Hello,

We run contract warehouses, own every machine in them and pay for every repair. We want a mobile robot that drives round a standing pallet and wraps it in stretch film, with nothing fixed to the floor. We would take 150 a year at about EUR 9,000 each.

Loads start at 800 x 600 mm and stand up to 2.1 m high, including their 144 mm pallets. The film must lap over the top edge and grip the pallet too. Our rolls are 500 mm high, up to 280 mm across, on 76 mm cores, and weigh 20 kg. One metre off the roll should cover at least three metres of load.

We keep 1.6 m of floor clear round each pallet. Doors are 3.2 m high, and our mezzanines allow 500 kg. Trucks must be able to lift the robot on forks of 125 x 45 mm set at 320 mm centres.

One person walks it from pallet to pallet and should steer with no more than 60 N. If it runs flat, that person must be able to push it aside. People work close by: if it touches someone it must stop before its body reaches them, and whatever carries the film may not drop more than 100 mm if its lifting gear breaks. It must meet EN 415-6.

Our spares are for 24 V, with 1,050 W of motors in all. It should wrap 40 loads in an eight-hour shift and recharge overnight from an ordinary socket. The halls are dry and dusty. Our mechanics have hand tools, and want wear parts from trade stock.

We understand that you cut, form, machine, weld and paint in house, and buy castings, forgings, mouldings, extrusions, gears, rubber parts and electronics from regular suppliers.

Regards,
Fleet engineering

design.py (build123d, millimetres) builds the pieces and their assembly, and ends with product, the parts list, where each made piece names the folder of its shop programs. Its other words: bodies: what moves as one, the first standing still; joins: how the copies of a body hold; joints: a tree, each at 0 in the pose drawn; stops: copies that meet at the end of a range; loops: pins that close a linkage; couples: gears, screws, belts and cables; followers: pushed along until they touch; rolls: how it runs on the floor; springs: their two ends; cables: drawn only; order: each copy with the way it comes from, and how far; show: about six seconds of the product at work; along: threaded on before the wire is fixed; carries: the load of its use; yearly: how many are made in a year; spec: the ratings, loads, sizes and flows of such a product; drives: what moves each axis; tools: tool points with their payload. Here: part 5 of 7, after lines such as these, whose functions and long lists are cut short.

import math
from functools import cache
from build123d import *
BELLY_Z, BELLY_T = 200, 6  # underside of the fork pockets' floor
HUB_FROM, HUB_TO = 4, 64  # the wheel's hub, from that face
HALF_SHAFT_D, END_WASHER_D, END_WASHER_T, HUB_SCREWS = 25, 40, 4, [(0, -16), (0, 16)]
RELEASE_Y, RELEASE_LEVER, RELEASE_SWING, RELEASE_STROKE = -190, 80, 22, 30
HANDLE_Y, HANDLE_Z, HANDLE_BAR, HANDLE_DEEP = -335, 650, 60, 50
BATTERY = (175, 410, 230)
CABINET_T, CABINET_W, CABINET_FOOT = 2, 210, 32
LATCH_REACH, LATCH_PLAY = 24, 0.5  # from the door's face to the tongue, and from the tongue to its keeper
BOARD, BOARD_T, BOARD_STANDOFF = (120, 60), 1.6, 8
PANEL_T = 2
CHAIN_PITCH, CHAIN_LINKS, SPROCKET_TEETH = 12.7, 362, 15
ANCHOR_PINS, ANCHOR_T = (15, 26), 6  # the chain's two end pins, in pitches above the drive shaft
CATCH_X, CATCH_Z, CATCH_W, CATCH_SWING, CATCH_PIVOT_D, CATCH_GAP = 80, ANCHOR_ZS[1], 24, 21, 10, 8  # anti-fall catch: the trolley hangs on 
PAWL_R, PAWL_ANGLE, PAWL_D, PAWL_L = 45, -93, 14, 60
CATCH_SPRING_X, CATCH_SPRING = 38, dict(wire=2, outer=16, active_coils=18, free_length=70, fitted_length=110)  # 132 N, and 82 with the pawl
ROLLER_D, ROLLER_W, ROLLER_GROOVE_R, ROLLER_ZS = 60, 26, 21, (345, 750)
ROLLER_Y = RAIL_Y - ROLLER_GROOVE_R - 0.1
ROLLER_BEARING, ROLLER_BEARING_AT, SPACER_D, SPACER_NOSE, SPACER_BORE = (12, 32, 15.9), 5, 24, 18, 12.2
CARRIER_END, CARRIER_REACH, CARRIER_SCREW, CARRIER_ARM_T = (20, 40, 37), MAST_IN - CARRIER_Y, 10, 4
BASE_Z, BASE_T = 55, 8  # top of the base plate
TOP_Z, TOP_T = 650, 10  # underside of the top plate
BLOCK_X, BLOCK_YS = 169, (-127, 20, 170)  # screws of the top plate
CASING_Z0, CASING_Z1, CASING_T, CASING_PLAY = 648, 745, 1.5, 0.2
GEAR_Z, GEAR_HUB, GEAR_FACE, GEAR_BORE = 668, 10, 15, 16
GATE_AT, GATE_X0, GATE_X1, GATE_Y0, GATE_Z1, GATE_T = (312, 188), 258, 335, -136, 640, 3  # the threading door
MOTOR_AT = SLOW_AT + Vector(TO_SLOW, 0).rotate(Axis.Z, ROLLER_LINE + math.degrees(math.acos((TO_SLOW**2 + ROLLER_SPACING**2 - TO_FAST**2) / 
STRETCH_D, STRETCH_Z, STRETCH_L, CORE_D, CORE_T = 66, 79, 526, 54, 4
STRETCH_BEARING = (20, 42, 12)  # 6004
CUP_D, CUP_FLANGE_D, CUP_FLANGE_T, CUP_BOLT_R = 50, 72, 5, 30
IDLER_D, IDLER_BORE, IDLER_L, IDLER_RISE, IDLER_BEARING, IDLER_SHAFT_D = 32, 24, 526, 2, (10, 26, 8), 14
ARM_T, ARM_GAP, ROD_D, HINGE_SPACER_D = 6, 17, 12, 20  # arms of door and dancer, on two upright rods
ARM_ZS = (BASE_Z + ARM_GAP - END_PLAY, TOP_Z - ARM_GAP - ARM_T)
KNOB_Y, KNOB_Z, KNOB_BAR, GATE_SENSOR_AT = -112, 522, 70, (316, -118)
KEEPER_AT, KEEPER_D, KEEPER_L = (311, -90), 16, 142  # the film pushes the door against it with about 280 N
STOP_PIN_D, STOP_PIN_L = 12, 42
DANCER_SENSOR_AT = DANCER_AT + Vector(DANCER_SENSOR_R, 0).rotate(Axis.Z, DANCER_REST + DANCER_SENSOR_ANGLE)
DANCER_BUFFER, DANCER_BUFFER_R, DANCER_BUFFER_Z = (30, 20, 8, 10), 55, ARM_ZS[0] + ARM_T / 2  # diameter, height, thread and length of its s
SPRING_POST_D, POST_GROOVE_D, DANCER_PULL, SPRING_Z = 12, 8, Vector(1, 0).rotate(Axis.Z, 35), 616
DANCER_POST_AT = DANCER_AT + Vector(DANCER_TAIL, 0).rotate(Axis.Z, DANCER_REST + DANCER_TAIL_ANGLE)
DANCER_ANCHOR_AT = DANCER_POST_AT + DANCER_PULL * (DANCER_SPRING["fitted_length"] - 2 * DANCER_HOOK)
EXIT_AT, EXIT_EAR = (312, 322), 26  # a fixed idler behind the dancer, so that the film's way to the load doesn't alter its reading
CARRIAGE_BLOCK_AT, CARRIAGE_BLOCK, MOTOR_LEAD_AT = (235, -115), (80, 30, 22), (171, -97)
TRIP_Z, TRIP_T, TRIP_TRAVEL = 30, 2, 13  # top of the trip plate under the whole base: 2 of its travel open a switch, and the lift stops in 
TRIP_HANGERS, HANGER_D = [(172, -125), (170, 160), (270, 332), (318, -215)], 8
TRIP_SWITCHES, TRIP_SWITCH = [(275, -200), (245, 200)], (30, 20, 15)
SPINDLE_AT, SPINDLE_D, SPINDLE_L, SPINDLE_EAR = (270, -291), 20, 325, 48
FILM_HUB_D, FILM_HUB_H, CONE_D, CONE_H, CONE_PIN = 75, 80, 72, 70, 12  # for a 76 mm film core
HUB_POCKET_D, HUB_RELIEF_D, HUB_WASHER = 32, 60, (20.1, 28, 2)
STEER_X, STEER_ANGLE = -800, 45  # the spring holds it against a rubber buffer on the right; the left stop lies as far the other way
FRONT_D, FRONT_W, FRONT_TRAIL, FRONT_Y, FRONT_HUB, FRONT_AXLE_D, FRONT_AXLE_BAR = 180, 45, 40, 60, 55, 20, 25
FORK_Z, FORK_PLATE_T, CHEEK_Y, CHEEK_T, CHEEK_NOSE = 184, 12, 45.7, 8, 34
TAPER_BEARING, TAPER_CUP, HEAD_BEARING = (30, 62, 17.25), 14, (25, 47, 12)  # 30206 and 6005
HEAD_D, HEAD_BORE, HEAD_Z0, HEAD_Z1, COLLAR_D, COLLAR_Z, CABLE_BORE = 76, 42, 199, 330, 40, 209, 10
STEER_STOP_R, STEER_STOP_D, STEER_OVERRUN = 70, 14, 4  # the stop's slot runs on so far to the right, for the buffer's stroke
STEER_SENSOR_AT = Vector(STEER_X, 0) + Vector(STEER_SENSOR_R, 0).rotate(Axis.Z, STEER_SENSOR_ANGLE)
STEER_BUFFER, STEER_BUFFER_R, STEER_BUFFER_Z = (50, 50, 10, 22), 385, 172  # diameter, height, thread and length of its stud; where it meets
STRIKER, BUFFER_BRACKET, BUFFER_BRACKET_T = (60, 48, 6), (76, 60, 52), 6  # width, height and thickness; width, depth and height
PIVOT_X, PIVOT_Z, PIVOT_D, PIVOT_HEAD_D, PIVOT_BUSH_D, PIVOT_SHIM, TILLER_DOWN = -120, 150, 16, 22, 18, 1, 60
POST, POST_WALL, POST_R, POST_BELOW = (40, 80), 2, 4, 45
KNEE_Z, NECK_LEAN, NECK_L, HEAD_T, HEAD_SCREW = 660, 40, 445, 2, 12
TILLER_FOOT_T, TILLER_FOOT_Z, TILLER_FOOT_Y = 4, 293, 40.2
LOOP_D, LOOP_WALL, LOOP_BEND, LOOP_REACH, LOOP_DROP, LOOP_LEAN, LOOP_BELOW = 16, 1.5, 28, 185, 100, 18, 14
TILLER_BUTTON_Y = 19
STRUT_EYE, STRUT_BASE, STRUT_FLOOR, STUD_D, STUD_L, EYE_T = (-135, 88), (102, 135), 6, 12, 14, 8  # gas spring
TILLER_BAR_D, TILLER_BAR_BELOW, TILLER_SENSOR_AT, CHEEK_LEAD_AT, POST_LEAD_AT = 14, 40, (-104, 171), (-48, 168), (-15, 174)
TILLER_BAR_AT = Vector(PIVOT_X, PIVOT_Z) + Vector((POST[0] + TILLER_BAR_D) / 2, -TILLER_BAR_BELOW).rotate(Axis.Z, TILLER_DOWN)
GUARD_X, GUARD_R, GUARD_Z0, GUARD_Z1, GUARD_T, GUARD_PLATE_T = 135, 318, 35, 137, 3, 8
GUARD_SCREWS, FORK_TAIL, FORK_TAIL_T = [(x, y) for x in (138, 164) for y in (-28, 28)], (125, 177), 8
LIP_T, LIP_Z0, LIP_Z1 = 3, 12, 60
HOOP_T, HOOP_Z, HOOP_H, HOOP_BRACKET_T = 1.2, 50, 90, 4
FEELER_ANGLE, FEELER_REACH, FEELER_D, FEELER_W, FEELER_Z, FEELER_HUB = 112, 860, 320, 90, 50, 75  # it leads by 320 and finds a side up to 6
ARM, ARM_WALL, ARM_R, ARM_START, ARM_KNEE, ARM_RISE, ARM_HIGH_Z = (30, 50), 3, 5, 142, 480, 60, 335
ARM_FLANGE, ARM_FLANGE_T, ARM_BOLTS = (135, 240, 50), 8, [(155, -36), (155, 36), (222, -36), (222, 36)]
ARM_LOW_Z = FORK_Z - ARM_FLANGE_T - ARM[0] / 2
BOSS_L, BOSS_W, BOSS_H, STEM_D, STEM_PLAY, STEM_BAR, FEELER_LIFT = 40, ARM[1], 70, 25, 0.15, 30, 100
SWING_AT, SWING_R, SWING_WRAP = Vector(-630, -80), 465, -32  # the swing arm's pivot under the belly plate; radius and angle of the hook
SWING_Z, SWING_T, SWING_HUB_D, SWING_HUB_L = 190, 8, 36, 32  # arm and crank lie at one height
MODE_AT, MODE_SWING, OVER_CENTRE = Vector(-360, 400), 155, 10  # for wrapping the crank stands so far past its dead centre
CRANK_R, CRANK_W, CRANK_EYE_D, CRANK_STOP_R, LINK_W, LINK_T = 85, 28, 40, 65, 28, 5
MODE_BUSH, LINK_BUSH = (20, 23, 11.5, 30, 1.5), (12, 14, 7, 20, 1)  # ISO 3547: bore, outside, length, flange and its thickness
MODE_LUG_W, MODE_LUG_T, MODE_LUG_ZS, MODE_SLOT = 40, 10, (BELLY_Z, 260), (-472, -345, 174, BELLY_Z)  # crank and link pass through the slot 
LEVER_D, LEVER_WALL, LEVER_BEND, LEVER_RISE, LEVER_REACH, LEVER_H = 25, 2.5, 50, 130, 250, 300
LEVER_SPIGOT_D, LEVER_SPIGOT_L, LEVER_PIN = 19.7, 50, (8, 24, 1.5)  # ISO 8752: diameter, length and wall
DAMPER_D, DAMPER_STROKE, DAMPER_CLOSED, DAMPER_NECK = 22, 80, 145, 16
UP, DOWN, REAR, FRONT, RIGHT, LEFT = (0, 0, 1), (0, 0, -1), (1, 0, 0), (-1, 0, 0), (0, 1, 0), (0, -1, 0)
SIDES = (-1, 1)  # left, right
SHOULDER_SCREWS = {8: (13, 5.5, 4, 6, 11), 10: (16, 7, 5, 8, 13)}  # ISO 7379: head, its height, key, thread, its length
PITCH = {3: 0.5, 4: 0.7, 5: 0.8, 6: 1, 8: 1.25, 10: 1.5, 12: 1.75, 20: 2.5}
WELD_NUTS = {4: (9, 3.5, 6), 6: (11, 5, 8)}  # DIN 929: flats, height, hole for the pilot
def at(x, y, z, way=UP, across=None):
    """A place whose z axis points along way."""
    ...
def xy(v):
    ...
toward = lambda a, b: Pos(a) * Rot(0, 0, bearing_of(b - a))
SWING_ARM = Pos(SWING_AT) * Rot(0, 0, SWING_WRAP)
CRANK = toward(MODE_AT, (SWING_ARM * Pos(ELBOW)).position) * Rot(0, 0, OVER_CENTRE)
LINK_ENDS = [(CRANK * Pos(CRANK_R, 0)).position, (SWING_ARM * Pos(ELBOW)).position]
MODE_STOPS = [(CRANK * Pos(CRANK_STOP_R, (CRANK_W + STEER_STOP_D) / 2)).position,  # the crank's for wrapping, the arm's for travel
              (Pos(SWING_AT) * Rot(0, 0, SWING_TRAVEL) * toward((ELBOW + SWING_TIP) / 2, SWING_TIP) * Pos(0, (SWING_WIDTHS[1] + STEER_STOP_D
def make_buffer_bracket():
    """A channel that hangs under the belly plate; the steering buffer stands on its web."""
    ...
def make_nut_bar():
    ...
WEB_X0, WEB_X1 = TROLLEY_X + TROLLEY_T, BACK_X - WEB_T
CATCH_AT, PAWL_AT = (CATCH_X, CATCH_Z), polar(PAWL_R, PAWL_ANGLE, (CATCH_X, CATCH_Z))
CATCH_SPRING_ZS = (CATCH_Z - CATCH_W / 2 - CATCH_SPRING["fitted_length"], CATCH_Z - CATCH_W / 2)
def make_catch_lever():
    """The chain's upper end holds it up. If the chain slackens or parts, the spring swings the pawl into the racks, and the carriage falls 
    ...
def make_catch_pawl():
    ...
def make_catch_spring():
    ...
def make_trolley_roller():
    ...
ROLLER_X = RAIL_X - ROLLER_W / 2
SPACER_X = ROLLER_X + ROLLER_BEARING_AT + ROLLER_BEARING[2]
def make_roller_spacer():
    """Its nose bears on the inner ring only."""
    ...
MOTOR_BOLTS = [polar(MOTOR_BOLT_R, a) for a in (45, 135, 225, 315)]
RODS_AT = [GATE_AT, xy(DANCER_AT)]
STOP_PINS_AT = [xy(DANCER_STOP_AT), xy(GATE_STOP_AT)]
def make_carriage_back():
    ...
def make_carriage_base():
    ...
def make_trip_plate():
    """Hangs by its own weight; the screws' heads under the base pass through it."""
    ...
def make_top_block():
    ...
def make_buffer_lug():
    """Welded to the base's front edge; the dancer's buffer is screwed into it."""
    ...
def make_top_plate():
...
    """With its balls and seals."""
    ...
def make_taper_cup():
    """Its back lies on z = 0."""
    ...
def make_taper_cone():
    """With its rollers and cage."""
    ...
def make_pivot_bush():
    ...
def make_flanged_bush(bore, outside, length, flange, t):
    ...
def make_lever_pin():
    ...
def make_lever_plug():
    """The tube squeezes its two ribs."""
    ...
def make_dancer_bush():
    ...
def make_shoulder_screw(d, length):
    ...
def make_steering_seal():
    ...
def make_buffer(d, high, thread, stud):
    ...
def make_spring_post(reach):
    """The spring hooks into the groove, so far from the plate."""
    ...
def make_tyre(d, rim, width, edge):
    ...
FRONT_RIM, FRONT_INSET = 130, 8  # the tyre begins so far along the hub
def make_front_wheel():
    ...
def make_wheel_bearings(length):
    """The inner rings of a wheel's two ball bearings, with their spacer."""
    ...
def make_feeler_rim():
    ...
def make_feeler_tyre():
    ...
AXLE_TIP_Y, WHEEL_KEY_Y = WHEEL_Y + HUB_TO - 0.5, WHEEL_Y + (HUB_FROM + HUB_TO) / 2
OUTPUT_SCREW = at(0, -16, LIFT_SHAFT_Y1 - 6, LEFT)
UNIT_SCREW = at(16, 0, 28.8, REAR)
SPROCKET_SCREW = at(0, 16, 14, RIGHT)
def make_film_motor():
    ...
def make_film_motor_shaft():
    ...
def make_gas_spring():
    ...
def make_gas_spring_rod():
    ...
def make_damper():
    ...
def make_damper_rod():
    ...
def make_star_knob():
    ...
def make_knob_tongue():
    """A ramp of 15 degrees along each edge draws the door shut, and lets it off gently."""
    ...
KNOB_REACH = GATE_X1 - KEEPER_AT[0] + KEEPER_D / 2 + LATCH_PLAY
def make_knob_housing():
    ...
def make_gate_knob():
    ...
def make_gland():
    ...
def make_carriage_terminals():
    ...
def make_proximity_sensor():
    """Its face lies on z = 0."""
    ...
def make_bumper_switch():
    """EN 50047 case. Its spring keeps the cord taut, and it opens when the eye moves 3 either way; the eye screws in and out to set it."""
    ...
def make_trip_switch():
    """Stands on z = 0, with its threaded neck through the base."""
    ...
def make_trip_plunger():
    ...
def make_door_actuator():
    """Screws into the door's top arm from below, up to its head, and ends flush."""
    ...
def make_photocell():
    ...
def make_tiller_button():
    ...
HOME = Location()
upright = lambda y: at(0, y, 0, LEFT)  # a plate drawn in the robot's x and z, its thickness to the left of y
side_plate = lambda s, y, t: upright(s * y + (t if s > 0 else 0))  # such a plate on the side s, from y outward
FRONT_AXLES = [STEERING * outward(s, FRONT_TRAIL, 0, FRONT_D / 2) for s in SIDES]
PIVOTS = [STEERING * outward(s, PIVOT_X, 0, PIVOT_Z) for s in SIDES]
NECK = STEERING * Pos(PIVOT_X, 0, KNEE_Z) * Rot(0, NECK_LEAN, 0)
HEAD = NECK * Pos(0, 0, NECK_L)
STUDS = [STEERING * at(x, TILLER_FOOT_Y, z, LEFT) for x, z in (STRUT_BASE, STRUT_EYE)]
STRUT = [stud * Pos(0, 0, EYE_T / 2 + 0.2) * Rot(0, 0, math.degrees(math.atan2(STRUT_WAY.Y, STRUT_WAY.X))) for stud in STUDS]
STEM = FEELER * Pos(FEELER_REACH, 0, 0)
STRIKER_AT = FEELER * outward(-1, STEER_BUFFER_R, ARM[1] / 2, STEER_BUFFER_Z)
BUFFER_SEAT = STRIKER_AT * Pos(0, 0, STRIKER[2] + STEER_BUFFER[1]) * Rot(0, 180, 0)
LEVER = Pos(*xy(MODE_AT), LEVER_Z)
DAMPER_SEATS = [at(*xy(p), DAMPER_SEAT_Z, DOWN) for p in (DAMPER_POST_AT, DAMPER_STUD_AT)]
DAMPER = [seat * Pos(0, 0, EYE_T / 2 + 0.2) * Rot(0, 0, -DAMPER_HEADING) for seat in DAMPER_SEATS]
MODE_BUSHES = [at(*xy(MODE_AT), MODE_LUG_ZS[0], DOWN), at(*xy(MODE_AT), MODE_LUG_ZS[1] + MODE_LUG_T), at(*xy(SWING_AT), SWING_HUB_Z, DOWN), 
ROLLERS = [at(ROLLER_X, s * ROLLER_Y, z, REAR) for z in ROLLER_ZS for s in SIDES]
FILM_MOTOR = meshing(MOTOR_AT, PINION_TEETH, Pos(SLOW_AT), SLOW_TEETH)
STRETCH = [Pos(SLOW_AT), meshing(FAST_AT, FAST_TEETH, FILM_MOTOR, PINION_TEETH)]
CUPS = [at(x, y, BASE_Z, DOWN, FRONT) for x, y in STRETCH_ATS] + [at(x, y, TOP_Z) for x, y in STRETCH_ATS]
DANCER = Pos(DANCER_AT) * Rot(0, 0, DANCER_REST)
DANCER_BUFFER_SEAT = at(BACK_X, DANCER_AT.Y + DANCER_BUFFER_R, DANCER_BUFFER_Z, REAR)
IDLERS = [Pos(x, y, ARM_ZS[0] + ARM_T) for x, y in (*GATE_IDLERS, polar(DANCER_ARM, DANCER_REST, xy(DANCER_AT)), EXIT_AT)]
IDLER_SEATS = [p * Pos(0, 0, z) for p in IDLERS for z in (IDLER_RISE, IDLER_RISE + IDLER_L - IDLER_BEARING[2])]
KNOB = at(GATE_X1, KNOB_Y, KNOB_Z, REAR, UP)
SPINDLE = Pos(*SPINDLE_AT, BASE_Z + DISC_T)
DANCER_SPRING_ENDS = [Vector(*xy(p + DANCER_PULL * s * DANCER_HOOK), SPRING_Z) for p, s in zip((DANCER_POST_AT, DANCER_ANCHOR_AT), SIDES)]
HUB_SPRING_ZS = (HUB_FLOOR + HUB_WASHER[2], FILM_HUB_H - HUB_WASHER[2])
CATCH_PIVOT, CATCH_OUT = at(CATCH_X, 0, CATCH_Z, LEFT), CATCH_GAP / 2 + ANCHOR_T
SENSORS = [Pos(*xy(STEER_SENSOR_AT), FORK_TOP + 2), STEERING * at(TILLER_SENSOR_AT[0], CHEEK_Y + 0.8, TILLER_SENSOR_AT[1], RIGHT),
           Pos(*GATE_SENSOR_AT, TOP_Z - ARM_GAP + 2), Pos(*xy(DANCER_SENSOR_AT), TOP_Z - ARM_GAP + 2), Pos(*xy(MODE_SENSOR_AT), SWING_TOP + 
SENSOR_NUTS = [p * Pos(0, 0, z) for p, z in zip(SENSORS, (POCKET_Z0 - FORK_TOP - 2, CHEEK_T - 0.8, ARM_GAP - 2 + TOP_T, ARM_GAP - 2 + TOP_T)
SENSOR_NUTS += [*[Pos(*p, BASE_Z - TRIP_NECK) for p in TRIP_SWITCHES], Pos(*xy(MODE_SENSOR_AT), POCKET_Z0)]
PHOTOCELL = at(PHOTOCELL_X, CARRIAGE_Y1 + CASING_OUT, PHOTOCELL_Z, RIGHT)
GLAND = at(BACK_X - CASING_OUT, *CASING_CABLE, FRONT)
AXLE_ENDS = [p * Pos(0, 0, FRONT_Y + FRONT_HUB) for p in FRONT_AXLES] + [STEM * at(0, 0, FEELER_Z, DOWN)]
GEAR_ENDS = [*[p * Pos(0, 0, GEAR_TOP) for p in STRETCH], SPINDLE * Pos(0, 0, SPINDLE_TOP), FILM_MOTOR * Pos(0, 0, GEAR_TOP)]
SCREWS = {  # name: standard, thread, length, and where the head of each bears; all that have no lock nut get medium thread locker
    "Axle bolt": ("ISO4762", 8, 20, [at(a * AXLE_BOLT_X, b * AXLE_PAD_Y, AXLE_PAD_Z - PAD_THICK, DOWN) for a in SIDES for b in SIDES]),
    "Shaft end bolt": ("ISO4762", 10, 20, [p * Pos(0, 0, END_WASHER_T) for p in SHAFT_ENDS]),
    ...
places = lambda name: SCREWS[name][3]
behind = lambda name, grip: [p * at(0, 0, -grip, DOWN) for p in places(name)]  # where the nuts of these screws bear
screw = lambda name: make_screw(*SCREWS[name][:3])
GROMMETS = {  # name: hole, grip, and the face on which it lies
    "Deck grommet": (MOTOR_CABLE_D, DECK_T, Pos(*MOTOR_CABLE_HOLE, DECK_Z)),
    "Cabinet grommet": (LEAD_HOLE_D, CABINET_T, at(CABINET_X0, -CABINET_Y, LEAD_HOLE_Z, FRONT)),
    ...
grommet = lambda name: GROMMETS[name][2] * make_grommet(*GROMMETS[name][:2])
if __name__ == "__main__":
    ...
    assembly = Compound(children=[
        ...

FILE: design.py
        upright(ANCHOR_T / 2) * make_catch_lever(),  # Catch lever-1
        at(PAWL_AT[0], PAWL_L / 2, PAWL_AT[1], LEFT) * make_catch_pawl(),  # Catch pawl-1
        CATCH_PIVOT * Pos(0, 0, CATCH_OUT) * make_shoulder_screw(CATCH_PIVOT_D, 2 * CATCH_OUT),  # Catch pivot-1
        CATCH_PIVOT * at(0, 0, -CATCH_OUT, DOWN) * make_nut(8, 13, 6.8, 2.4),  # Catch nut-1
        at(CATCH_SPRING_X, 0, CATCH_SPRING_ZS[0], UP, RIGHT) * make_catch_spring(),  # Catch spring-1
        *[p * make_trolley_roller() for p in ROLLERS],  # Trolley roller
        *[p * Pos(0, 0, ROLLER_BEARING_AT) * make_outer_ring(ROLLER_BEARING) for p in ROLLERS],  # Roller bearing
        *[p * Pos(0, 0, ROLLER_BEARING_AT) * make_inner_ring(ROLLER_BEARING) for p in ROLLERS],  # Roller bearing ring
        *[p * Pos(0, 0, ROLLER_BEARING_AT - 1.25) * make_roller_circlip() for p in ROLLERS],  # Roller circlip
        *[p * Pos(0, 0, SPACER_X - ROLLER_X) * make_roller_spacer() for p in ROLLERS],  # Roller spacer
        at(WEB_X0, -ROLLER_Y, sum(ROLLER_ZS) / 2, REAR) * make_nut_bar(),  # Nut bar-1

        HOME * make_carriage_back(),  # Carriage back-1
        Pos(0, 0, BASE_Z - BASE_T) * make_carriage_base(),  # Carriage base-1
        Pos(0, 0, TRIP_Z - TRIP_T) * make_trip_plate(),  # Trip plate-1
        *[Pos(*p, BASE_Z) * make_shoulder_screw(HANGER_D, BASE_Z - TRIP_Z) for p in TRIP_HANGERS],  # Trip hanger
        *[at(*p, TRIP_Z - TRIP_T, DOWN) * make_nut(6, 10, 5.2, 1.8) for p in TRIP_HANGERS],  # Hanger nut
        *[Pos(*p, BASE_Z) * make_trip_switch() for p in TRIP_SWITCHES],  # Trip switch
        *[Pos(*p, TRIP_Z) * make_trip_plunger() for p in TRIP_SWITCHES],  # Trip plunger
        *[Pos(BLOCK_X, y, TOP_Z - TOP_T) * make_top_block() for y in BLOCK_YS],  # Top block
        Pos(0, 0, TOP_Z) * make_top_plate(),  # Top plate-1
        HOME * make_gear_casing(),  # Gear casing-1
        HOME * make_gear_guard(),  # Gear guard-1
        *[p * make_bearing_cup() for p in CUPS],  # Bearing cup
        *[p * Pos(0, 0, -CUP_FLANGE_T) * make_outer_ring(STRETCH_BEARING) for p in CUPS],  # Stretch bearing
        *[p * Pos(0, 0, -CUP_FLANGE_T) * make_inner_ring(STRETCH_BEARING) for p in CUPS],  # Stretch bearing ring
        *[p * Pos(0, 0, STRETCH_Z) * make_roller_tube() for p in STRETCH],  # Roller tube
        *[p * Pos(0, 0, STRETCH_Z) * make_roller_sleeve() for p in STRETCH],  # Roller sleeve
        *[p * make_bottom_journal() for p in STRETCH],  # Bottom journal
        *[p * make_top_journal() for p in STRETCH],  # Top journal
        *[p * Pos(0, 0, GEAR_KEY_Z) * make_key(GEAR_BORE) for p in (*STRETCH, FILM_MOTOR)],  # Gear key
        STRETCH[0] * Pos(0, 0, GEAR_Z) * make_slow_gear(),  # Slow gear-1
        STRETCH[1] * Pos(0, 0, GEAR_Z) * make_fast_gear(),  # Fast gear-1
        *[p * make_washer(*LARGE_WASHERS[6]) for p in GEAR_ENDS],  # Gear washer
        Pos(*xy(MOTOR_AT), TOP_Z) * make_film_motor(),  # Film motor-1
        FILM_MOTOR * Pos(0, 0, TOP_Z) * make_film_motor_shaft(),  # Film motor shaft-1
        FILM_MOTOR * Pos(0, 0, GEAR_Z) * make_pinion(),  # Pinion-1
        *[p * make_idler_shaft() for p in IDLERS[:4]],  # Idler shaft
        Pos(*EXIT_AT) * make_exit_shaft(),  # Exit shaft-1
        *[p * Pos(0, 0, IDLER_RISE) * make_idler_tube() for p in IDLERS],  # Idler tube
        *[p * make_outer_ring(IDLER_BEARING) for p in IDLER_SEATS],  # Idler bearing
        *[p * make_inner_ring(IDLER_BEARING) for p in IDLER_SEATS],  # Idler bearing ring
        *[Pos(*p, BASE_Z) * make_hinge_rod() for p in RODS_AT],  # Hinge rod
        *[Pos(*p, z) * make_hinge_spacer() for z in (BASE_Z, TOP_Z - ARM_GAP) for p in RODS_AT],  # Hinge spacer
        HOME * make_gate_skin(),  # Threading door-1
        *[Pos(0, 0, z) * make_gate_arm() for z in ARM_ZS],  # Door arm
        KNOB * make_knob_housing(),  # Knob housing-1
        KNOB * make_gate_knob(),  # Door knob-1
        KNOB * Pos(0, 0, -KNOB_REACH) * Rot(0, 0, -90) * make_knob_tongue(),  # Knob tongue-1
        *[DANCER * Pos(0, 0, z) * make_dancer_arm() for z in ARM_ZS],  # Dancer arm
        *[DANCER * Pos(0, 0, z) * make_dancer_bush() for z in ARM_ZS],  # Dancer bush
        DANCER_BUFFER_SEAT * Pos(0, 0, -BASE_T) * make_buffer_lug(),  # Buffer lug-1
        DANCER_BUFFER_SEAT * make_buffer(*DANCER_BUFFER),  # Dancer buffer-1
        *[Pos(*p, ARM_ZS[0] + ARM_T) * make_pivot_tube() for p in RODS_AT],  # Pivot tube
        Pos(*KEEPER_AT, TOP_Z - KEEPER_L) * make_door_keeper(),  # Door keeper-1
        Pos(*KEEPER_AT, TOP_Z + TOP_T) * make_nut(10, 16, 8.4),  # Keeper nut-1
        *[Pos(*p, TOP_Z - STOP_PIN_L) * make_stop_pin() for p in STOP_PINS_AT],  # Stop pin
        *[Pos(*p, TOP_Z + TOP_T) * make_nut(8, 13, 6.8) for p in STOP_PINS_AT],  # Stop pin nut
        at(*xy(DANCER_POST_AT), ARM_ZS[1], DOWN) * make_spring_post(ARM_ZS[1] - SPRING_Z),  # Spring post-1
        at(*xy(DANCER_ANCHOR_AT), TOP_Z, DOWN) * make_spring_post(TOP_Z - SPRING_Z),  # Spring anchor-1
        at(*DANCER_SPRING_ENDS[0], tuple(DANCER_PULL), (-DANCER_PULL.Y, DANCER_PULL.X, 0)) * make_dancer_spring(),  # Dancer spring-1
        Pos(*CARRIAGE_BLOCK_AT, TOP_Z + TOP_T) * make_carriage_terminals(),  # Carriage terminals-1
        PHOTOCELL * make_photocell(),  # Photocell-1
        PHOTOCELL * Pos(0, 0, -CASING_T - 4) * make_nut(18, 24, 4),  # Photocell nut-1
        GLAND * make_gland(),  # Gland-1
        GLAND * Pos(0, 0, -CASING_T - 5) * make_nut(20, 24, 5),  # Gland nut-1
        SENSORS[0] * make_proximity_sensor(),  # Steering sensor-1
        SENSORS[1] * make_proximity_sensor(),  # Proximity sensor-1
        SENSORS[2] * make_proximity_sensor(),  # Door safety sensor-1
        Pos(*GATE_SENSOR_AT, ARM_ZS[1]) * make_door_actuator(),  # Door actuator-1
        SENSORS[3] * make_proximity_sensor(),  # Dancer sensor-1
        *[p * make_nut(12, 17, 4) for p in SENSOR_NUTS],  # Sensor nut
        Pos(*SPINDLE_AT, BASE_Z) * make_spindle_disc(),  # Spindle disc-1
        SPINDLE * make_spindle(),  # Spindle-1
        SPINDLE * make_film_hub(),  # Film hub-1
        SPINDLE * at(0, 0, FILM_HUB_H, LEFT) * make_core_blade(),  # Core blade-1
        *[SPINDLE * Pos(0, 0, z) * make_washer(*HUB_WASHER) for z in (HUB_FLOOR, HUB_SPRING_ZS[1])],  # Hub washer
        SPINDLE * Pos(0, 0, HUB_SPRING_ZS[0]) * make_hub_spring(),  # Hub spring-1
        SPINDLE * Pos(0, 0, FILM_HUB_H) * make_circlip(SPINDLE_D),  # Hub circlip-1
        SPINDLE * Pos(0, 0, SPINDLE_L) * make_film_cone(),  # Film cone-1

        STEERING * Pos(0, 0, FORK_Z) * make_fork_plate(),  # Fork plate-1
        STEERING * side_plate(-1, CHEEK_Y, CHEEK_T) * make_left_cheek(),  # Left cheek-1
        STEERING * side_plate(1, CHEEK_Y, CHEEK_T) * make_right_cheek(),  # Right cheek-1
        STEERING * Pos(sum(FORK_TAIL) / 2, 0, TAIL_PLATE_Z) * make_fork_tail(),  # Fork tail-1
        FRONT_AXLES[1] * make_front_axle(),  # Front axle-1
        STEERING * make_steering_shaft(),  # Steering shaft-1
        STEERING * Pos(STEER_STOP_R, 0, FORK_Z - 4) * make_steering_stop(),  # Steering stop-1
        STEERING * at(TILLER_BAR_AT.X, -CHEEK_OUT, TILLER_BAR_AT.Y, RIGHT) * make_tiller_bar(),  # Tiller stop-1

        at(STEER_X, 0, COLLAR_Z + TAPER_BEARING[2], DOWN) * make_taper_cup(),  # Taper cup-1
        at(STEER_X, 0, COLLAR_Z + TAPER_BEARING[2], DOWN) * make_taper_cone(),  # Taper cone-1
        Pos(STEER_X, 0, HEAD_Z0 + 0.5) * make_steering_seal(),  # Steering seal-1
        Pos(STEER_X, 0, HEAD_Z1 - HEAD_BEARING[2]) * make_outer_ring(HEAD_BEARING),  # Head bearing-1
        Pos(STEER_X, 0, HEAD_Z1 - HEAD_BEARING[2]) * make_inner_ring(HEAD_BEARING),  # Head bearing ring-1
        Pos(STEER_X, 0, HEAD_Z1) * make_washer(21, 37, 3),  # Steering washer-1
        Pos(STEER_X, 0, HEAD_Z1 + 3) * make_nut(20, 30, 18, 6),  # Steering nut-1
        at(*SPRING_HOOKS[0], tuple(SPRING_WAY), (-SPRING_WAY.Y, SPRING_WAY.X, 0)) * make_steering_spring(),  # Steering spring-1
        BUFFER_SEAT * make_buffer_bracket(),  # Buffer bracket-1
        BUFFER_SEAT * make_buffer(*STEER_BUFFER),  # Steering buffer-1
        BUFFER_SEAT * at(0, 0, -BUFFER_BRACKET_T, DOWN) * make_nut(10, 16, 8.4, 3),  # Buffer nut-1
        STRIKER_AT * make_striker(),  # Striker-1
        *[p * Pos(0, 0, FRONT_Y) * make_wheel_bearings(FRONT_HUB) for p in FRONT_AXLES],  # Front wheel bearings
        *[p * Pos(0, 0, FRONT_Y + FRONT_INSET) * make_front_wheel() for p in FRONT_AXLES],  # Front wheel
        *[p * Pos(0, 0, FRONT_Y + FRONT_INSET) * make_tyre(FRONT_D, FRONT_RIM, FRONT_W, 9) for p in FRONT_AXLES],  # Front tyre
        *[p * make_washer(*LARGE_WASHERS[8]) for p in AXLE_ENDS],  # Axle washer
        STEERING * Pos(PIVOT_X, 0, POST_Z) * make_tiller_post(),  # Tiller post-1
        NECK * make_tiller_neck(),  # Tiller neck-1
        STEERING * Pos(PIVOT_X, 0, 0) * make_tiller_foot(),  # Tiller foot-1
        HEAD * make_tiller_head(),  # Tiller head-1
        *[p * make_weld_nut(4) for p in behind("Head screw", POST[0] / 2 - HEAD_HALF + HEAD_T)],  # Head weld nut
        *[HEAD * at(0, s * POST[1] / 2, -LOOP_BELOW, (s, 0, 0), (0, s, 0)) * make_tiller_loop() for s in SIDES],  # Tiller loop
        *[HEAD * Pos(0, s * TILLER_BUTTON_Y, 4) * make_tiller_button() for s in SIDES],  # Tiller button
        *[HEAD * Pos(0, s * TILLER_BUTTON_Y, -1) * make_nut(16, 19, 3) for s in SIDES],  # Tiller button nut
        *[p * Pos(0, 0, TILLER_FOOT_Y + TILLER_FOOT_T) * make_pivot_bush() for p in PIVOTS],  # Pivot bush
        PIVOTS[1] * Pos(0, 0, -CHEEK_OUT) * make_pivot_pin(),  # Pivot pin-1
        PIVOTS[1] * Pos(0, 0, CHEEK_OUT) * make_washer(PIVOT_D, PIVOT_HEAD_D, PIVOT_SHIM),  # Pivot shim-1
        PIVOTS[1] * Pos(0, 0, CHEEK_OUT + PIVOT_SHIM + 0.25) * make_circlip(PIVOT_D),  # Pivot circlip-1
        *[p * make_strut_stud() for p in (*STUDS, DAMPER_SEATS[1])],  # Strut stud
        *[p * Pos(0, 0, EYE_T + 0.45) * make_circlip(8) for p in STUDS + DAMPER_SEATS],  # Strut circlip
        STRUT[0] * make_gas_spring(),  # Gas spring-1
        STRUT[1] * make_gas_spring_rod(),  # Gas spring rod-1
        STEERING * make_guard_wall(),  # Guard wall-1
        STEERING * Pos(0, 0, GUARD_Z1) * make_guard_plate(),  # Guard plate-1
        STEERING * Pos(GUARD_X, 0, LIP_Z0) * make_guard_lip(),  # Guard lip-1
        STEERING * make_bumper_hoop(),  # Bumper hoop-1
        STEERING * HOOP_END * at(0, -HOOP_BRACKET_T, 0, RIGHT, FRONT) * make_hoop_bracket(),  # Hoop bracket-1
        *[p * make_nut(6, 10, 5.2, 1.8) for p in behind("Hoop screw", HOOP_T + GUARD_T)[:4] + behind("Hoop screw", HOOP_T + HOOP_BRACKET_T)[4:]],  # Hoop nut
        FEELER * Pos(0, 0, SWITCH_PAD_Z) * make_switch_pad(),  # Switch pad-1
        *[STEERING * p * make_bumper_switch() for p in BUMPER_SWITCHES],  # Bumper switch
        FEELER * Pos(0, 0, FORK_Z - ARM_FLANGE_T) * make_arm_flange(),  # Arm flange-1
        FEELER * ARM_ROOT * make_arm_root(),  # Arm root-1
        FEELER * Pos(ARM_KNEE, 0, ARM_LOW_Z) * Rot(0, 90 - ARM_RISE, 0) * make_arm_riser(),  # Arm riser-1
        FEELER * at(ARM_ELBOW, 0, ARM_HIGH_Z, REAR, DOWN) * make_arm_end(),  # Arm end-1
        STEM * Pos(0, 0, ARM_HIGH_Z) * make_feeler_boss(),  # Feeler boss-1
        STEM * make_feeler_stem(),  # Feeler stem-1
        STEM * at(0, -(STEM_D - STEM_PLAY) / 2 - 16, ARM_HIGH_Z, LEFT) * make_star_knob(),  # Feeler knob-1
        STEM * Pos(0, 0, FEELER_Z) * make_wheel_bearings(FEELER_HUB),  # Feeler bearings-1
        STEM * Pos(0, 0, FEELER_Z) * make_feeler_rim(),  # Feeler rim-1
        STEM * Pos(0, 0, FEELER_Z) * make_feeler_tyre(),  # Feeler tyre-1

        Pos(SWING_AT) * make_swing_pivot(),  # Swing pivot-1
        Pos(*xy(MODE_STOPS[0]), SWING_Z + 1) * make_steering_stop(),  # Steering stop-2
        Pos(*xy(MODE_STOPS[1]), SWING_Z + 1) * make_steering_stop(),  # Steering stop-3
        SWING_ARM * Pos(0, 0, SWING_Z) * make_swing_arm(),  # Swing arm-1
        SWING_ARM * Pos(0, 0, SWING_HUB_Z) * make_swing_hub(),  # Swing hub-1
        Pos(*xy(SWING_AT), SWING_WASHER_Z) * make_washer(*HUB_WASHER),  # Swing washer-1
        at(*xy(SWING_AT), SWING_WASHER_Z, DOWN) * make_circlip(MODE_BUSH[0]),  # Swing circlip-1
        *[Pos(*xy(MODE_AT), z) * make_mode_lug() for z in MODE_LUG_ZS],  # Mode lug
        *[p * make_flanged_bush(*MODE_BUSH) for p in MODE_BUSHES],  # Mode bush
        Pos(MODE_AT) * make_mode_shaft(),  # Mode shaft-1
        CRANK * Pos(0, 0, SWING_Z) * make_mode_crank(),  # Mode crank-1
        *[Pos(p) * make_link_pin() for p in LINK_ENDS],  # Link pin
        toward(*LINK_ENDS) * Pos(0, 0, LINK_TOP - LINK_T) * make_mode_link(),  # Mode link-1
        *[Pos(*xy(p), LINK_TOP) * make_flanged_bush(*LINK_BUSH) for p in LINK_ENDS],  # Link bush
        *[at(*xy(p), LINK_CLIP_Z, DOWN) * make_circlip(LINK_BUSH[0]) for p in LINK_ENDS],  # Link circlip
        DAMPER_SEATS[0] * make_damper_post(),  # Damper post-1
        DAMPER[0] * make_damper(),  # Damper-1
        DAMPER[1] * make_damper_rod(),  # Damper rod-1
        LEVER * make_mode_lever(),  # Mode lever-1
        LEVER * at(0, 0, LEVER_SPIGOT_L / 2, RIGHT) * make_lever_pin(),  # Lever pin-1
        LEVER * Pos(-LEVER_REACH, 0, LEVER_H) * make_lever_plug(),  # Lever plug-1
        SENSORS[4] * make_proximity_sensor(),  # Proximity sensor-2

        grommet("Deck grommet"),  # Deck grommet-1
        grommet("Cabinet grommet"),  # Cabinet grommet-1
        grommet("Mast grommet"),  # Mast grommet-1
        grommet("Box grommet"),  # Box grommet-1
        grommet("Left riser grommet"),  # Left riser grommet-1
        grommet("Release grommet"),  # Release grommet-1
        grommet("Trolley grommet"),  # Trolley grommet-1
        grommet("Sensor lead grommet"),  # Sensor lead grommet-1
        grommet("Mode sensor grommet"),  # Mode sensor grommet-1
        grommet("Motor lead grommet"),  # Motor lead grommet-1
        grommet("Cheek grommet"),  # Cheek grommet-1
        grommet("Tiller grommet"),  # Tiller grommet-1

        *[p * screw("Axle bolt") for p in places("Axle bolt")],  # Axle bolt
        *[p * screw("Shaft end bolt") for p in places("Shaft end bolt")],  # Shaft end bolt
        *[p * screw("Hub screw") for p in places("Hub screw")],  # Hub screw
        *[p * screw("Axle end bolt") for p in places("Axle end bolt")],  # Axle end bolt
        *[p * screw("Arm bolt") for p in places("Arm bolt")],  # Arm bolt
        *[p * screw("Guard screw") for p in places("Guard screw")],  # Guard screw
        *[p * screw("Hoop screw") for p in places("Hoop screw")],  # Hoop screw
        *[p * screw("Switch screw") for p in places("Switch screw")],  # Switch screw
        *[p * screw("Head screw") for p in places("Head screw")],  # Head screw
        *[p * screw("Terminal block screw") for p in places("Terminal block screw")],  # Terminal block screw
        *[p * screw("Strap screw") for p in places("Strap screw")],  # Strap screw
        *[p * screw("Hood screw") for p in places("Hood screw")],  # Hood screw
        *[p * screw("Cabinet screw") for p in places("Cabinet screw")],  # Cabinet screw
        *[p * screw("Cover screw") for p in places("Cover screw")],  # Cover screw
        *[p * screw("Control plate screw") for p in places("Control plate screw")],  # Control plate screw
        *[p * screw("Gear screw") for p in places("Gear screw")],  # Gear screw
        *[p * screw("Rail screw") for p in places("Rail screw")],  # Rail screw
        *[p * screw("Board screw") for p in places("Board screw")],  # Board screw
        *[p * screw("Charger screw") for p in places("Charger screw")],  # Charger screw
        *[p * screw("Inlet screw") for p in places("Inlet screw")],  # Inlet screw
        *[p * screw("Earth screw") for p in places("Earth screw")],  # Earth screw
        *[p * screw("Mast bolt") for p in places("Mast bolt")],  # Mast bolt
        *[p * screw("Cap screw") for p in places("Cap screw")],  # Cap screw
        *[p * screw("Tension screw") for p in places("Tension screw")],  # Tension screw
        *[p * screw("Idler bolt") for p in places("Idler bolt")],  # Idler bolt
        *[p * screw("Strip screw") for p in places("Strip screw")],  # Strip screw
        *[p * screw("Strip lug screw") for p in places("Strip lug screw")],  # Strip lug screw
        *[p * screw("Hatch screw") for p in places("Hatch screw")],  # Hatch screw
        *[p * screw("Energy chain screw") for p in places("Energy chain screw")],  # Energy chain screw
        *[p * screw("Limit screw") for p in places("Limit screw")],  # Limit screw
        *[p * screw("Saddle screw") for p in places("Saddle screw")],  # Saddle screw
        *[p * screw("Unit bolt") for p in places("Unit bolt")],  # Unit bolt
        *[p * screw("Gearbox bolt") for p in places("Gearbox bolt")],  # Gearbox bolt
        *[p * screw("Sounder screw") for p in places("Sounder screw")],  # Sounder screw
        *[p * screw("Box screw") for p in places("Box screw")],  # Box screw
        *[p * screw("Panel screw") for p in places("Panel screw")],  # Panel screw
        *[p * screw("Left roller bolt") for p in places("Left roller bolt")],  # Left roller bolt
        *[p * screw("Right roller bolt") for p in places("Right roller bolt")],  # Right roller bolt
        *[p * screw("Carriage bolt") for p in places("Carriage bolt")],  # Carriage bolt
        *[p * screw("Cup screw") for p in places("Cup screw")],  # Cup screw
        *[p * screw("Rod screw") for p in places("Rod screw")],  # Rod screw
        *[p * screw("Top plate screw") for p in places("Top plate screw")],  # Top plate screw
        *[p * screw("Motor screw") for p in places("Motor screw")],  # Motor screw
        *[p * screw("Idler screw") for p in places("Idler screw")],  # Idler screw
        *[p * screw("Gear end screw") for p in places("Gear end screw")],  # Gear end screw
        *[p * screw("Exit shaft screw") for p in places("Exit shaft screw")],  # Exit shaft screw
        *[p * screw("Door screw") for p in places("Door screw")],  # Door screw
        *[p * screw("Blade screw") for p in places("Blade screw")],  # Blade screw
        *[p * screw("Casing screw") for p in places("Casing screw")],  # Casing screw
        *[p * screw("Gear guard screw") for p in places("Gear guard screw")],  # Gear guard screw
        *[p * screw("Spindle bolt") for p in places("Spindle bolt")],  # Spindle bolt
    ])


# ======== The product

GREY, YELLOW, BLACK = "#4a4b4f paint", "#f2a91e paint", "black paint"
PLATE, S355, SHEET, BAR, C45, STAINLESS = "mild steel S235", "structural steel S355", "steel DC01", "free-cutting steel 11SMnPb30", "steel C45", "stainless steel 304"


def made(material, finish, *names, **more):
    return {name: {"folder": name.lower().replace(" ", "_"), "material": material, "finish": finish, **more} for name in names}


def unit(bought, finish, grams, material="mild steel S235", *threads, **more):
    return {"bought": bought, "finish": finish, "grams": grams, "material": material, **({"threads": list(threads)} if threads else {}), **more}


def thread(male, d, z0, z1, pitch=0, place=HOME):
    return {"male": male, "d": d, "pitch": pitch or PITCH[d], "from": point(place * Pos(0, 0, z0)), "to": point(place * Pos(0, 0, z1))}


def point(place):
    return [round(v, 3) for v in place.position]


def axis(place):
    return [round(v, 6) for v in place.z_axis.direction]


def copies(*names, first=1, last=0):
    return [f"{name}-{k}" for name in names for k in range(first, (last or first) + 1)]


def fixings(*names):
    return [copy for name in names for copy in copies(name, last=len(places(name)))]


def joined(how, piece, *others):
    return [[piece, other, how] for other in others]


def paired(how, a, b, count):
    return [[f"{a}-{k}", f"{b}-{k}", how] for k in range(1, count + 1)]


def hinge(name, on, place, **more):
    return {"name": name, "type": "hinge", "on": on, "moves": name, "at": point(place), "axis": axis(place), **more}


def slide(name, on, place, travel, **more):
    return {**hinge(name, on, place, **more), "type": "slide", "range": travel}


def put(names, way=None, travel=0, frame=HOME):
    step = {"put": [names] if isinstance(names, str) else list(names)}
    return {**step, "from": turned_by(frame, way), "travel": travel} if way else step


def put_along(names, *moves, frame=HOME):
    return {**put(names), "path": [turned_by(frame, move) for move in moves]}


def turned_by(frame, way):
    return [round(v, 6) for v in (frame * Pos(*way)).position - frame.position]


def drive_in(name, first=1, last=0, reach=None):
    """The steps that put these screws, one for each direction; reach is the way by which they are brought into a cabinet."""
    ways = {}
    for k, place in list(enumerate(places(name), 1))[first - 1:last or None]:
        ways.setdefault(tuple(axis(place)), []).append(f"{name}-{k}")
    free = SCREWS[name][2] + 2
    return [put_along(names, [free * v for v in way], reach) if reach else put(names, way, free) for way, names in ways.items()]


def push_in(name):
    _, grip, place = GROMMETS[name]
    return put(f"{name}-1", UP, grip + 4, place)


def group(name, *steps):
    return {"group": name, "steps": list(steps)}


TRANSAXLE = "differential transaxle 26:1 with motor 24 V 500 W and spring brake 6 N m, with release lever and its break contact"
PULL_CABLE = f"twist-to-lock T-handle for a Bowden cable, stroke {RELEASE_STROKE}"
LIFT_DRIVE = "hollow-shaft worm gear motor 24 V 250 W 80:1, self-locking, with spring brake 2 N m and encoder"
FILM_DRIVE = "planetary gear motor 24 V 300 W 15:1"
TRIP_SWITCH_UNIT = "panel-mount plunger safety switch M12, two positive-break contacts 24 V 3 A"
BATTERY_SWITCH, DOOR_SENSOR = "lockable battery isolator switch 24 V 150 A", "coded safety sensor M12 24 V, two channels, with its actuator"
REAR_WHEEL, FRONT_WHEEL = "drive wheel 250 x 80, solid rubber, keyed 25 bore", "wheel 180 x 45, solid rubber, on two ball bearings"
FEELER_WHEEL = "wheel 320 x 90, foam-filled, on two ball bearings"
CHAIN_WHEEL = "idler sprocket 08B, 15 teeth, on a ball bearing"
GAS_SPRING = "gas spring with eyes 8/18, stroke 100, length 245, 400 N"
OIL_DAMPER = f"oil damper with eyes 8/{DAMPER_D}, stroke {DAMPER_STROKE}, length {DAMPER_CLOSED + DAMPER_STROKE}, for any position, 700 N at 0.1 m/s drawn out, free going in, 1800 N at most"
HINGE, LATCH, KNOB_LATCH = "weld-on hinge 10 x 50, pin grooved for a clip", "cabinet quarter-turn lock", "quarter-turn latch with T-handle and ramped tongue"
BEACON, SCREEN, GAUGE = "signal tower 24 V 3 W, red, with buzzer tier", "touchscreen 7 inch 24 V 7 W", "battery gauge 24 V with sense input and low-charge contact"
BUTTON, SELECTOR, STOP = "push button 22 mm 24 V 3 A", "selector switch 22 mm 24 V 3 A", "emergency stop button 22 mm, two break contacts 24 V 3 A"
BEZEL_THREAD, CONTACT_THREAD = thread(True, 22, -14, -PANEL_T, 1), thread(False, 22, -15, -PANEL_T, 1)

PIECES = {
    **made(PLATE, GREY, "Deck", "Nose band", "Skirt", "Pocket wall", "Nose wall", "Tail plate", "Axle saddle", "Head tube", "Hood lug", "Spring pin", "Release lug", "Buffer bracket",
           "Latch keeper", "Cover ledge", "Plate post", "Mast left half", "Mast right half", "Mast foot", "Rail", "Bearing pad", "Gearbox pad", "Mast cap", "Cap lug",
           "Trolley plate", "Trolley web", "Trolley flange", "Chain anchor", "Fork plate", "Left cheek", "Fork tail", "Front axle", "Steering shaft",
           "Steering stop", "Tiller stop", "Strut stud", "Tiller post", "Tiller neck", "Tiller foot", "Tiller loop", "Guard wall", "Guard plate", "Hoop bracket",
           "Arm flange", "Arm root", "Arm riser", "Arm end", "Feeler boss", "Switch pad", "Striker", "Sounder frame", "Switch strip", "Strip lug", "Catch cheek", "Energy chain arm"),
    **made(S355, GREY, "Catch rack"),
    **made(S355, "zinc steel", "Catch lever", "Catch pawl"),
    **made(SHEET, GREY, "Battery tray", "Left cabinet", "Right cabinet", "Cabinet wall", "Cabinet door", "Centre cover", "Hatch cover"),
    **made(SHEET, "zinc steel", "Tiller head", "Gear guard"),
    **made(SHEET, BLACK, "Trip plate"),
    **made(SHEET, YELLOW, "Hood wall", "Hood roof", "Trough side", "Control box", "Box end", "Gear casing", "Threading door"),
    **made(PLATE, YELLOW, "Carriage back", "Carriage base", "Top block", "Buffer lug", "Dancer arm", "Pivot tube"),
    **made(PLATE, "zinc steel", "Battery strap", "Control plate", "Idler bridge", "Idler cheek", "Nut bar"),
    **made(PLATE, "steel", "Roller tube"),
    **made(BAR, "blackened steel", "End washer"),
    **made(BAR, "zinc steel", "Roller spacer", "Bearing cup", "Bottom journal", "Top journal", "Idler shaft", "Exit shaft", "Hinge rod", "Stop pin", "Door keeper", "Spindle", "Spindle disc"),
    **made(C45, "zinc steel", "Pivot pin", "Feeler stem"),
    **made(C45, "blackened steel", "Lift shaft", "Slow gear", "Fast gear", "Pinion", "Core blade"),
    **made(STAINLESS, "stainless steel", "Panel face"),
    **made("aluminium 6061-T6", "aluminium", "Idler tube"),
    **made("acetal (POM)", "black plastic", "Trolley roller", "Hinge spacer", "Film hub", "Film cone"),
    **made("spring steel", BLACK, "Bumper hoop"),
    **made("spring steel", "spring steel", "Steering spring", "Dancer spring", "Catch spring", "Hub spring"),
    **made("rubber", "black rubber", "Guard lip", "Slot lip"),
    **made("rubber", "#7a3b2e rubber", "Roller sleeve"),
    **made("FR4", "green", "Relay board"),

    **made(PLATE, GREY, "Belly plate", threads=[thread(False, 12, 0, BELLY_T, 1, Pos(STEER_SENSOR_AT))]),
    **made(PLATE, GREY, "Right cheek", threads=[thread(False, 12, 0, CHEEK_T, 1, Pos(*TILLER_SENSOR_AT))]),
    **made(PLATE, YELLOW, "Top plate", threads=[thread(False, 12, 0, TOP_T, 1, Pos(*p)) for p in (GATE_SENSOR_AT, xy(DANCER_SENSOR_AT))]),
    **made(PLATE, YELLOW, "Door arm", threads=[thread(False, 12, 0, ARM_T, 1, Pos(*GATE_SENSOR_AT))]),

    **made(PLATE, GREY, "Right skirt", "Swing pivot", "Mode lug", "Mode lever"),
    **made(PLATE, "zinc steel", "Swing arm", "Swing hub", "Mode shaft", "Mode crank", "Mode link", "Link pin"),
    **made(PLATE, GREY, "Damper post"),

    **{name: {"bought": f"{standard} M{d}x{length}", **({"finish": "zinc steel"} if standard == "ISO7380" else {})} for name, (standard, d, length, _) in SCREWS.items()},
    **{name: {"bought": f"rubber grommet for a {hole} hole in {grip} mm", "finish": "black rubber", "material": "rubber"} for name, (hole, grip, _) in GROMMETS.items()},
    "Pull screw": {"bought": "TAPPING 2.9x9.5"},
    "Set screw": {"bought": "ISO4026 M6x6"},
    "Idler nut": {"bought": "ISO7040 M12"},
    "Steering nut": {"bought": "ISO7040 M20"},
    "Steering washer": {"bought": "ISO7089 M20"},
    "Tension nut": {"bought": "ISO7040 M8"},
    "Hoop nut": {"bought": "ISO7040 M6"},
    "Hanger nut": {"bought": "ISO7040 M6"},
    "Catch nut": {"bought": "ISO7040 M8"},
    "Buffer nut": {"bought": "ISO7040 M10"},
    "Hinge clip": {"bought": "DIN6799 4"},
    "Keeper nut": {"bought": "ISO4032 M10"},
    "Inlet nut": {"bought": "ISO4032 M3"},
    "Earth nut": {"bought": "ISO4032 M5"},
    "Pivot shim": unit("shim ring DIN 988 16 x 22, 0.5 to 1.5 thick to suit the fork", "steel", 1.4),
    "Earth lugs": unit("ring terminals M5 with a toothed washer", "nickel", 1.1, "brass C360"),
    "Mast weld nut": unit("weld nut DIN 929 M6", "steel", 3, PLATE, thread(False, 6, 0, WELD_NUTS[6][1])),
    **{name: unit("weld nut DIN 929 M4", "steel", 1.5, PLATE, thread(False, 4, 0, WELD_NUTS[4][1])) for name in ("Box weld nut", "Head weld nut")},
    "Strap foam": unit("self-adhesive EPDM foam strip 30 x 6", "black rubber", 16, "foam"),
    "Tray foam": unit(f"self-adhesive EPDM foam strip 30 x 6, {2 * BATTERY[0]} long", "black rubber", 8, "foam"),
    "Stop pin nut": {"bought": "ISO4032 M8"},
    "Head bearing": {"bought": "BEARING 6005"},
    "Head bearing ring": {"bought": "BEARING 6005"},
    "Stretch bearing": {"bought": "BEARING 6004"},
    "Stretch bearing ring": {"bought": "BEARING 6004"},
    "Idler bearing": {"bought": "BEARING 6000"},
    "Idler bearing ring": {"bought": "BEARING 6000"},
    "Roller bearing": unit("double-row ball bearing 3201-2RS", "steel", 42, "bearing steel 100Cr6"),
    "Roller bearing ring": unit("double-row ball bearing 3201-2RS", "steel", 16, "bearing steel 100Cr6"),
    "Taper cup": unit("taper roller bearing 30206", "steel", 85, "bearing steel 100Cr6"),
    "Taper cone": unit("taper roller bearing 30206", "steel", 145, "bearing steel 100Cr6"),
    "Bearing unit": unit("oval flanged bearing unit UCFL204", "green paint", 380, "cast iron"),
    "Bearing unit ring": unit("oval flanged bearing unit UCFL204", "steel", 70, "bearing steel 100Cr6", thread(False, 6, -6, -2, place=UNIT_SCREW)),
    "Pivot bush": unit("flanged composite bush 16 x 18 x 12", "bronze", 6),
    "Mode bush": unit("flanged composite bush 20 x 23 x 11.5, flange 30", "bronze", 12),
    "Link bush": unit("flanged composite bush 12 x 14 x 7, flange 20", "bronze", 3.4),
    "Swing washer": unit("support washer DIN 988 S 20 x 28 x 2", "steel", 4.7),
    "Swing circlip": unit("shaft circlip DIN 471 20 x 1.2", "blackened steel", 1.3, "spring steel", flexible=True),
    "Link circlip": unit("shaft circlip DIN 471 12 x 1", "blackened steel", 0.5, "spring steel", flexible=True),
    "Lever pin": unit("slotted spring pin ISO 8752 8 x 24", "blackened steel", 5.3, "spring steel"),
    "Lever plug": unit("ribbed rubber end plug for tube dia. 25, bore 20", "black rubber", 5, "rubber"),
    "Dancer bush": unit("polymer plain bush 12 x 14 x 6, bore D11 once pressed in", "black plastic", 0.3, "PA6"),
    "Steering seal": unit("rotary shaft seal DIN 3760 40 x 62 x 7", "black rubber", 20, "rubber"),
    "Hub washer": unit("support washer DIN 988 S 20 x 28 x 2", "steel", 4.7),
    "Trip hanger": unit("shoulder screw ISO 7379 8 x 25, M6", "blackened steel", 17, "alloy steel 42CrMo4", thread(True, 6, TRIP_Z - BASE_Z - SHOULDER_SCREWS[8][4], TRIP_Z - BASE_Z)),
    "Catch pivot": unit("shoulder screw ISO 7379 10 x 20, M8", "blackened steel", 27, "alloy steel 42CrMo4", thread(True, 8, -2 * CATCH_OUT - SHOULDER_SCREWS[10][4], -2 * CATCH_OUT)),
    "Roller circlip": unit("bore circlip DIN 472 32 x 1.2", "blackened steel", 2.3, "spring steel", flexible=True),
    "Hub circlip": unit("shaft circlip DIN 471 20 x 1.2", "blackened steel", 1.3, "spring steel", flexible=True),
    "Pivot circlip": unit("shaft circlip DIN 471 16 x 1", "blackened steel", 0.7, "spring steel", flexible=True),
    "Strut circlip": unit("shaft circlip DIN 471 8 x 0.8", "blackened steel", 0.2, "spring steel", flexible=True),
    "Wheel key": unit("parallel key DIN6885 A 8 x 7 x 40", "steel", 17, C45),
    "Lift key": unit("parallel key DIN6885 A 6 x 6 x 25", "steel", 7, C45),
    "Gear key": unit("parallel key DIN6885 A 5 x 5 x 16", "steel", 3, C45),
    "Axle washer": unit("large washer ISO7093 M8", "zinc steel", 6),
    "Gear washer": unit("large washer ISO7093 M6", "zinc steel", 3),
    "Standoff": unit("hexagon standoff M3 x 8, male and female", "brass", 2, "brass C360", thread(True, 3, -6, 0), thread(False, 3, 2, BOARD_STANDOFF)),
    "Buffer": unit("rubber buffer 25 x 20 with M6 stud", "black rubber", 22, "rubber", thread(True, 6, -6, 0)),
    "Steering buffer": unit("rubber buffer 50 x 50, 55 Shore A, with M10 stud", "black rubber", 150, "rubber", thread(True, STEER_BUFFER[2], -STEER_BUFFER[3], 0)),
    "Dancer buffer": unit("rubber buffer 30 x 20, 70 Shore A, with M8 stud", "black rubber", 30, "rubber", thread(True, DANCER_BUFFER[2], -DANCER_BUFFER[3], 0)),
    "Spring post": unit("spring anchor post M8, 17 long", "zinc steel", 16, PLATE, thread(True, 8, -ARM_T, 0)),
    "Spring anchor": unit("spring anchor post M8, 40 long", "zinc steel", 36, PLATE, thread(True, 8, -ARM_T, 0)),
    "Feeler knob": unit("star knob 40 with M8 x 16 stud", "black plastic", 28, "bakelite", thread(True, 8, -16, 0)),
    "Hood pull": unit("recessed pull handle 118 x 38", "stainless steel", 60, STAINLESS),
    "Hinge pin": unit(HINGE, GREY, 18),
    "Hinge socket": unit(HINGE, GREY, 12),
    "Latch housing": unit(LATCH, "black plastic", 110, "zinc", thread(True, 22, 0.2 - LATCH_REACH, -CABINET_T, 1.5)),
    "Latch barrel": unit(LATCH, "chrome", 35, "zinc"),
    "Latch tongue": unit(LATCH, "zinc steel", 26),
    "Latch nut": unit("latch nut M22 x 1.5", "zinc steel", 9, PLATE, thread(False, 22, 0, 5, 1.5)),
    "Knob housing": unit(KNOB_LATCH, "chrome", 60, "zinc", thread(True, 22, 0.2 - KNOB_REACH, -GATE_T, 1.5)),
    "Door knob": unit(KNOB_LATCH, "chrome", 110, "zinc"),
    "Knob tongue": unit(KNOB_LATCH, "zinc steel", 26),
    "Cable saddle": unit("cable clamp up to 11 mm, M5 brass insert", "black plastic", 8, "PA6", thread(False, 5, 0, 8)),

    "Energy chain end": unit("end bracket with cable clamp of an energy chain 15 x 25, R 55, 1200 long", "black plastic", 30, "PA6", *[thread(False, 5, 0, 8, place=Pos(0, s * CARRIER_SCREW)) for s in SIDES]),
    "Gland": unit("cable gland M20 x 1.5", "black plastic", 11, "PA6", thread(True, 20, -9, 0, 1.5)),
    "Gland nut": unit("gland lock nut M20 x 1.5", "black plastic", 2, "PA6", thread(False, 20, 0, 5, 1.5)),

    "Transaxle": unit(TRANSAXLE, "aluminium", 8500, "aluminium A380"),
    "Traction motor": unit(TRANSAXLE, BLACK, 4800),
    "Traction brake": unit(TRANSAXLE, "zinc steel", 1100),
    "Brake lever": unit(TRANSAXLE, "zinc steel", 100),
    "Release housing": unit(PULL_CABLE, "zinc steel", 32, PLATE, thread(True, 12, -HANDLE_DEEP, -CABINET_T, 1)),
    "Release handle": unit(PULL_CABLE, "black plastic", 35),
    "Release nut": unit("panel nut M12 x 1", "zinc steel", 4, PLATE, thread(False, 12, 0, 4, 1)),
    "Cable adjuster": unit("Bowden cable adjuster M6 with lock nut", "nickel", 11, "brass C360", thread(True, 6, -12, 0)),
    "Half shaft": unit(TRANSAXLE, "steel", 490, "alloy steel 42CrMo4", thread(False, 10, AXLE_TIP_Y - 26, AXLE_TIP_Y)),
    "Rear wheel": unit(REAR_WHEEL, "aluminium", 2200, "aluminium A356", *[thread(False, 4, HUB_TO - 12, HUB_TO, place=Pos(*p)) for p in HUB_SCREWS]),
    "Rear tyre": unit(REAR_WHEEL, "black rubber", 2200, "rubber"),
    "Front wheel": unit(FRONT_WHEEL, "aluminium", 750, "aluminium A356"),
    "Front tyre": unit(FRONT_WHEEL, "black rubber", 640, "rubber"),
    "Front wheel bearings": unit(FRONT_WHEEL, "steel", 130, "bearing steel 100Cr6"),
    "Feeler rim": unit(FEELER_WHEEL, "black plastic", 550, "PP"),
    "Feeler tyre": unit(FEELER_WHEEL, "black rubber", 1300, "foam"),
    "Feeler bearings": unit(FEELER_WHEEL, "steel", 170, "bearing steel 100Cr6"),
    "Lift gearbox": unit(LIFT_DRIVE, "aluminium", 2300, "aluminium A380"),
    "Lift output": unit(LIFT_DRIVE, "steel", 440, C45, thread(False, 6, -6, 1.5, place=OUTPUT_SCREW)),
    "Lift motor": unit(LIFT_DRIVE, BLACK, 2900),
    "Lift brake": unit(LIFT_DRIVE, "zinc steel", 600),
    "Lift encoder": unit(LIFT_DRIVE, "black plastic", 80, "PA6"),
    "Sprocket": unit("sprocket 08B, 15 teeth, keyed 20 bore", "blackened steel", 320, C45, thread(False, 6, -6, 6.5, place=SPROCKET_SCREW)),
    "Chain idler": unit(CHAIN_WHEEL, "zinc steel", 190, C45),
    "Chain idler ring": unit(CHAIN_WHEEL, "steel", 38, "bearing steel 100Cr6"),
    "Chain": unit(f"roller chain 08B-1, {CHAIN_LINKS + ANCHOR_PINS[0] - ANCHOR_PINS[1]} links, a connecting link at each end", "blackened steel", 3080, C45),
    "Film motor": unit(FILM_DRIVE, BLACK, 4300, PLATE, *[thread(False, 5, -10, 0, place=Pos(*p)) for p in MOTOR_BOLTS]),
    "Film motor shaft": unit(FILM_DRIVE, "steel", 125, C45, thread(False, 6, GEAR_TOP - TOP_Z - 14.5, GEAR_TOP - TOP_Z - 0.5)),
    "Gas spring": unit(GAS_SPRING, BLACK, 100),
    "Gas spring rod": unit(GAS_SPRING, "chrome", 65, C45),

    "Damper": unit(OIL_DAMPER, BLACK, 160),
    "Damper rod": unit(OIL_DAMPER, "chrome", 60, C45),
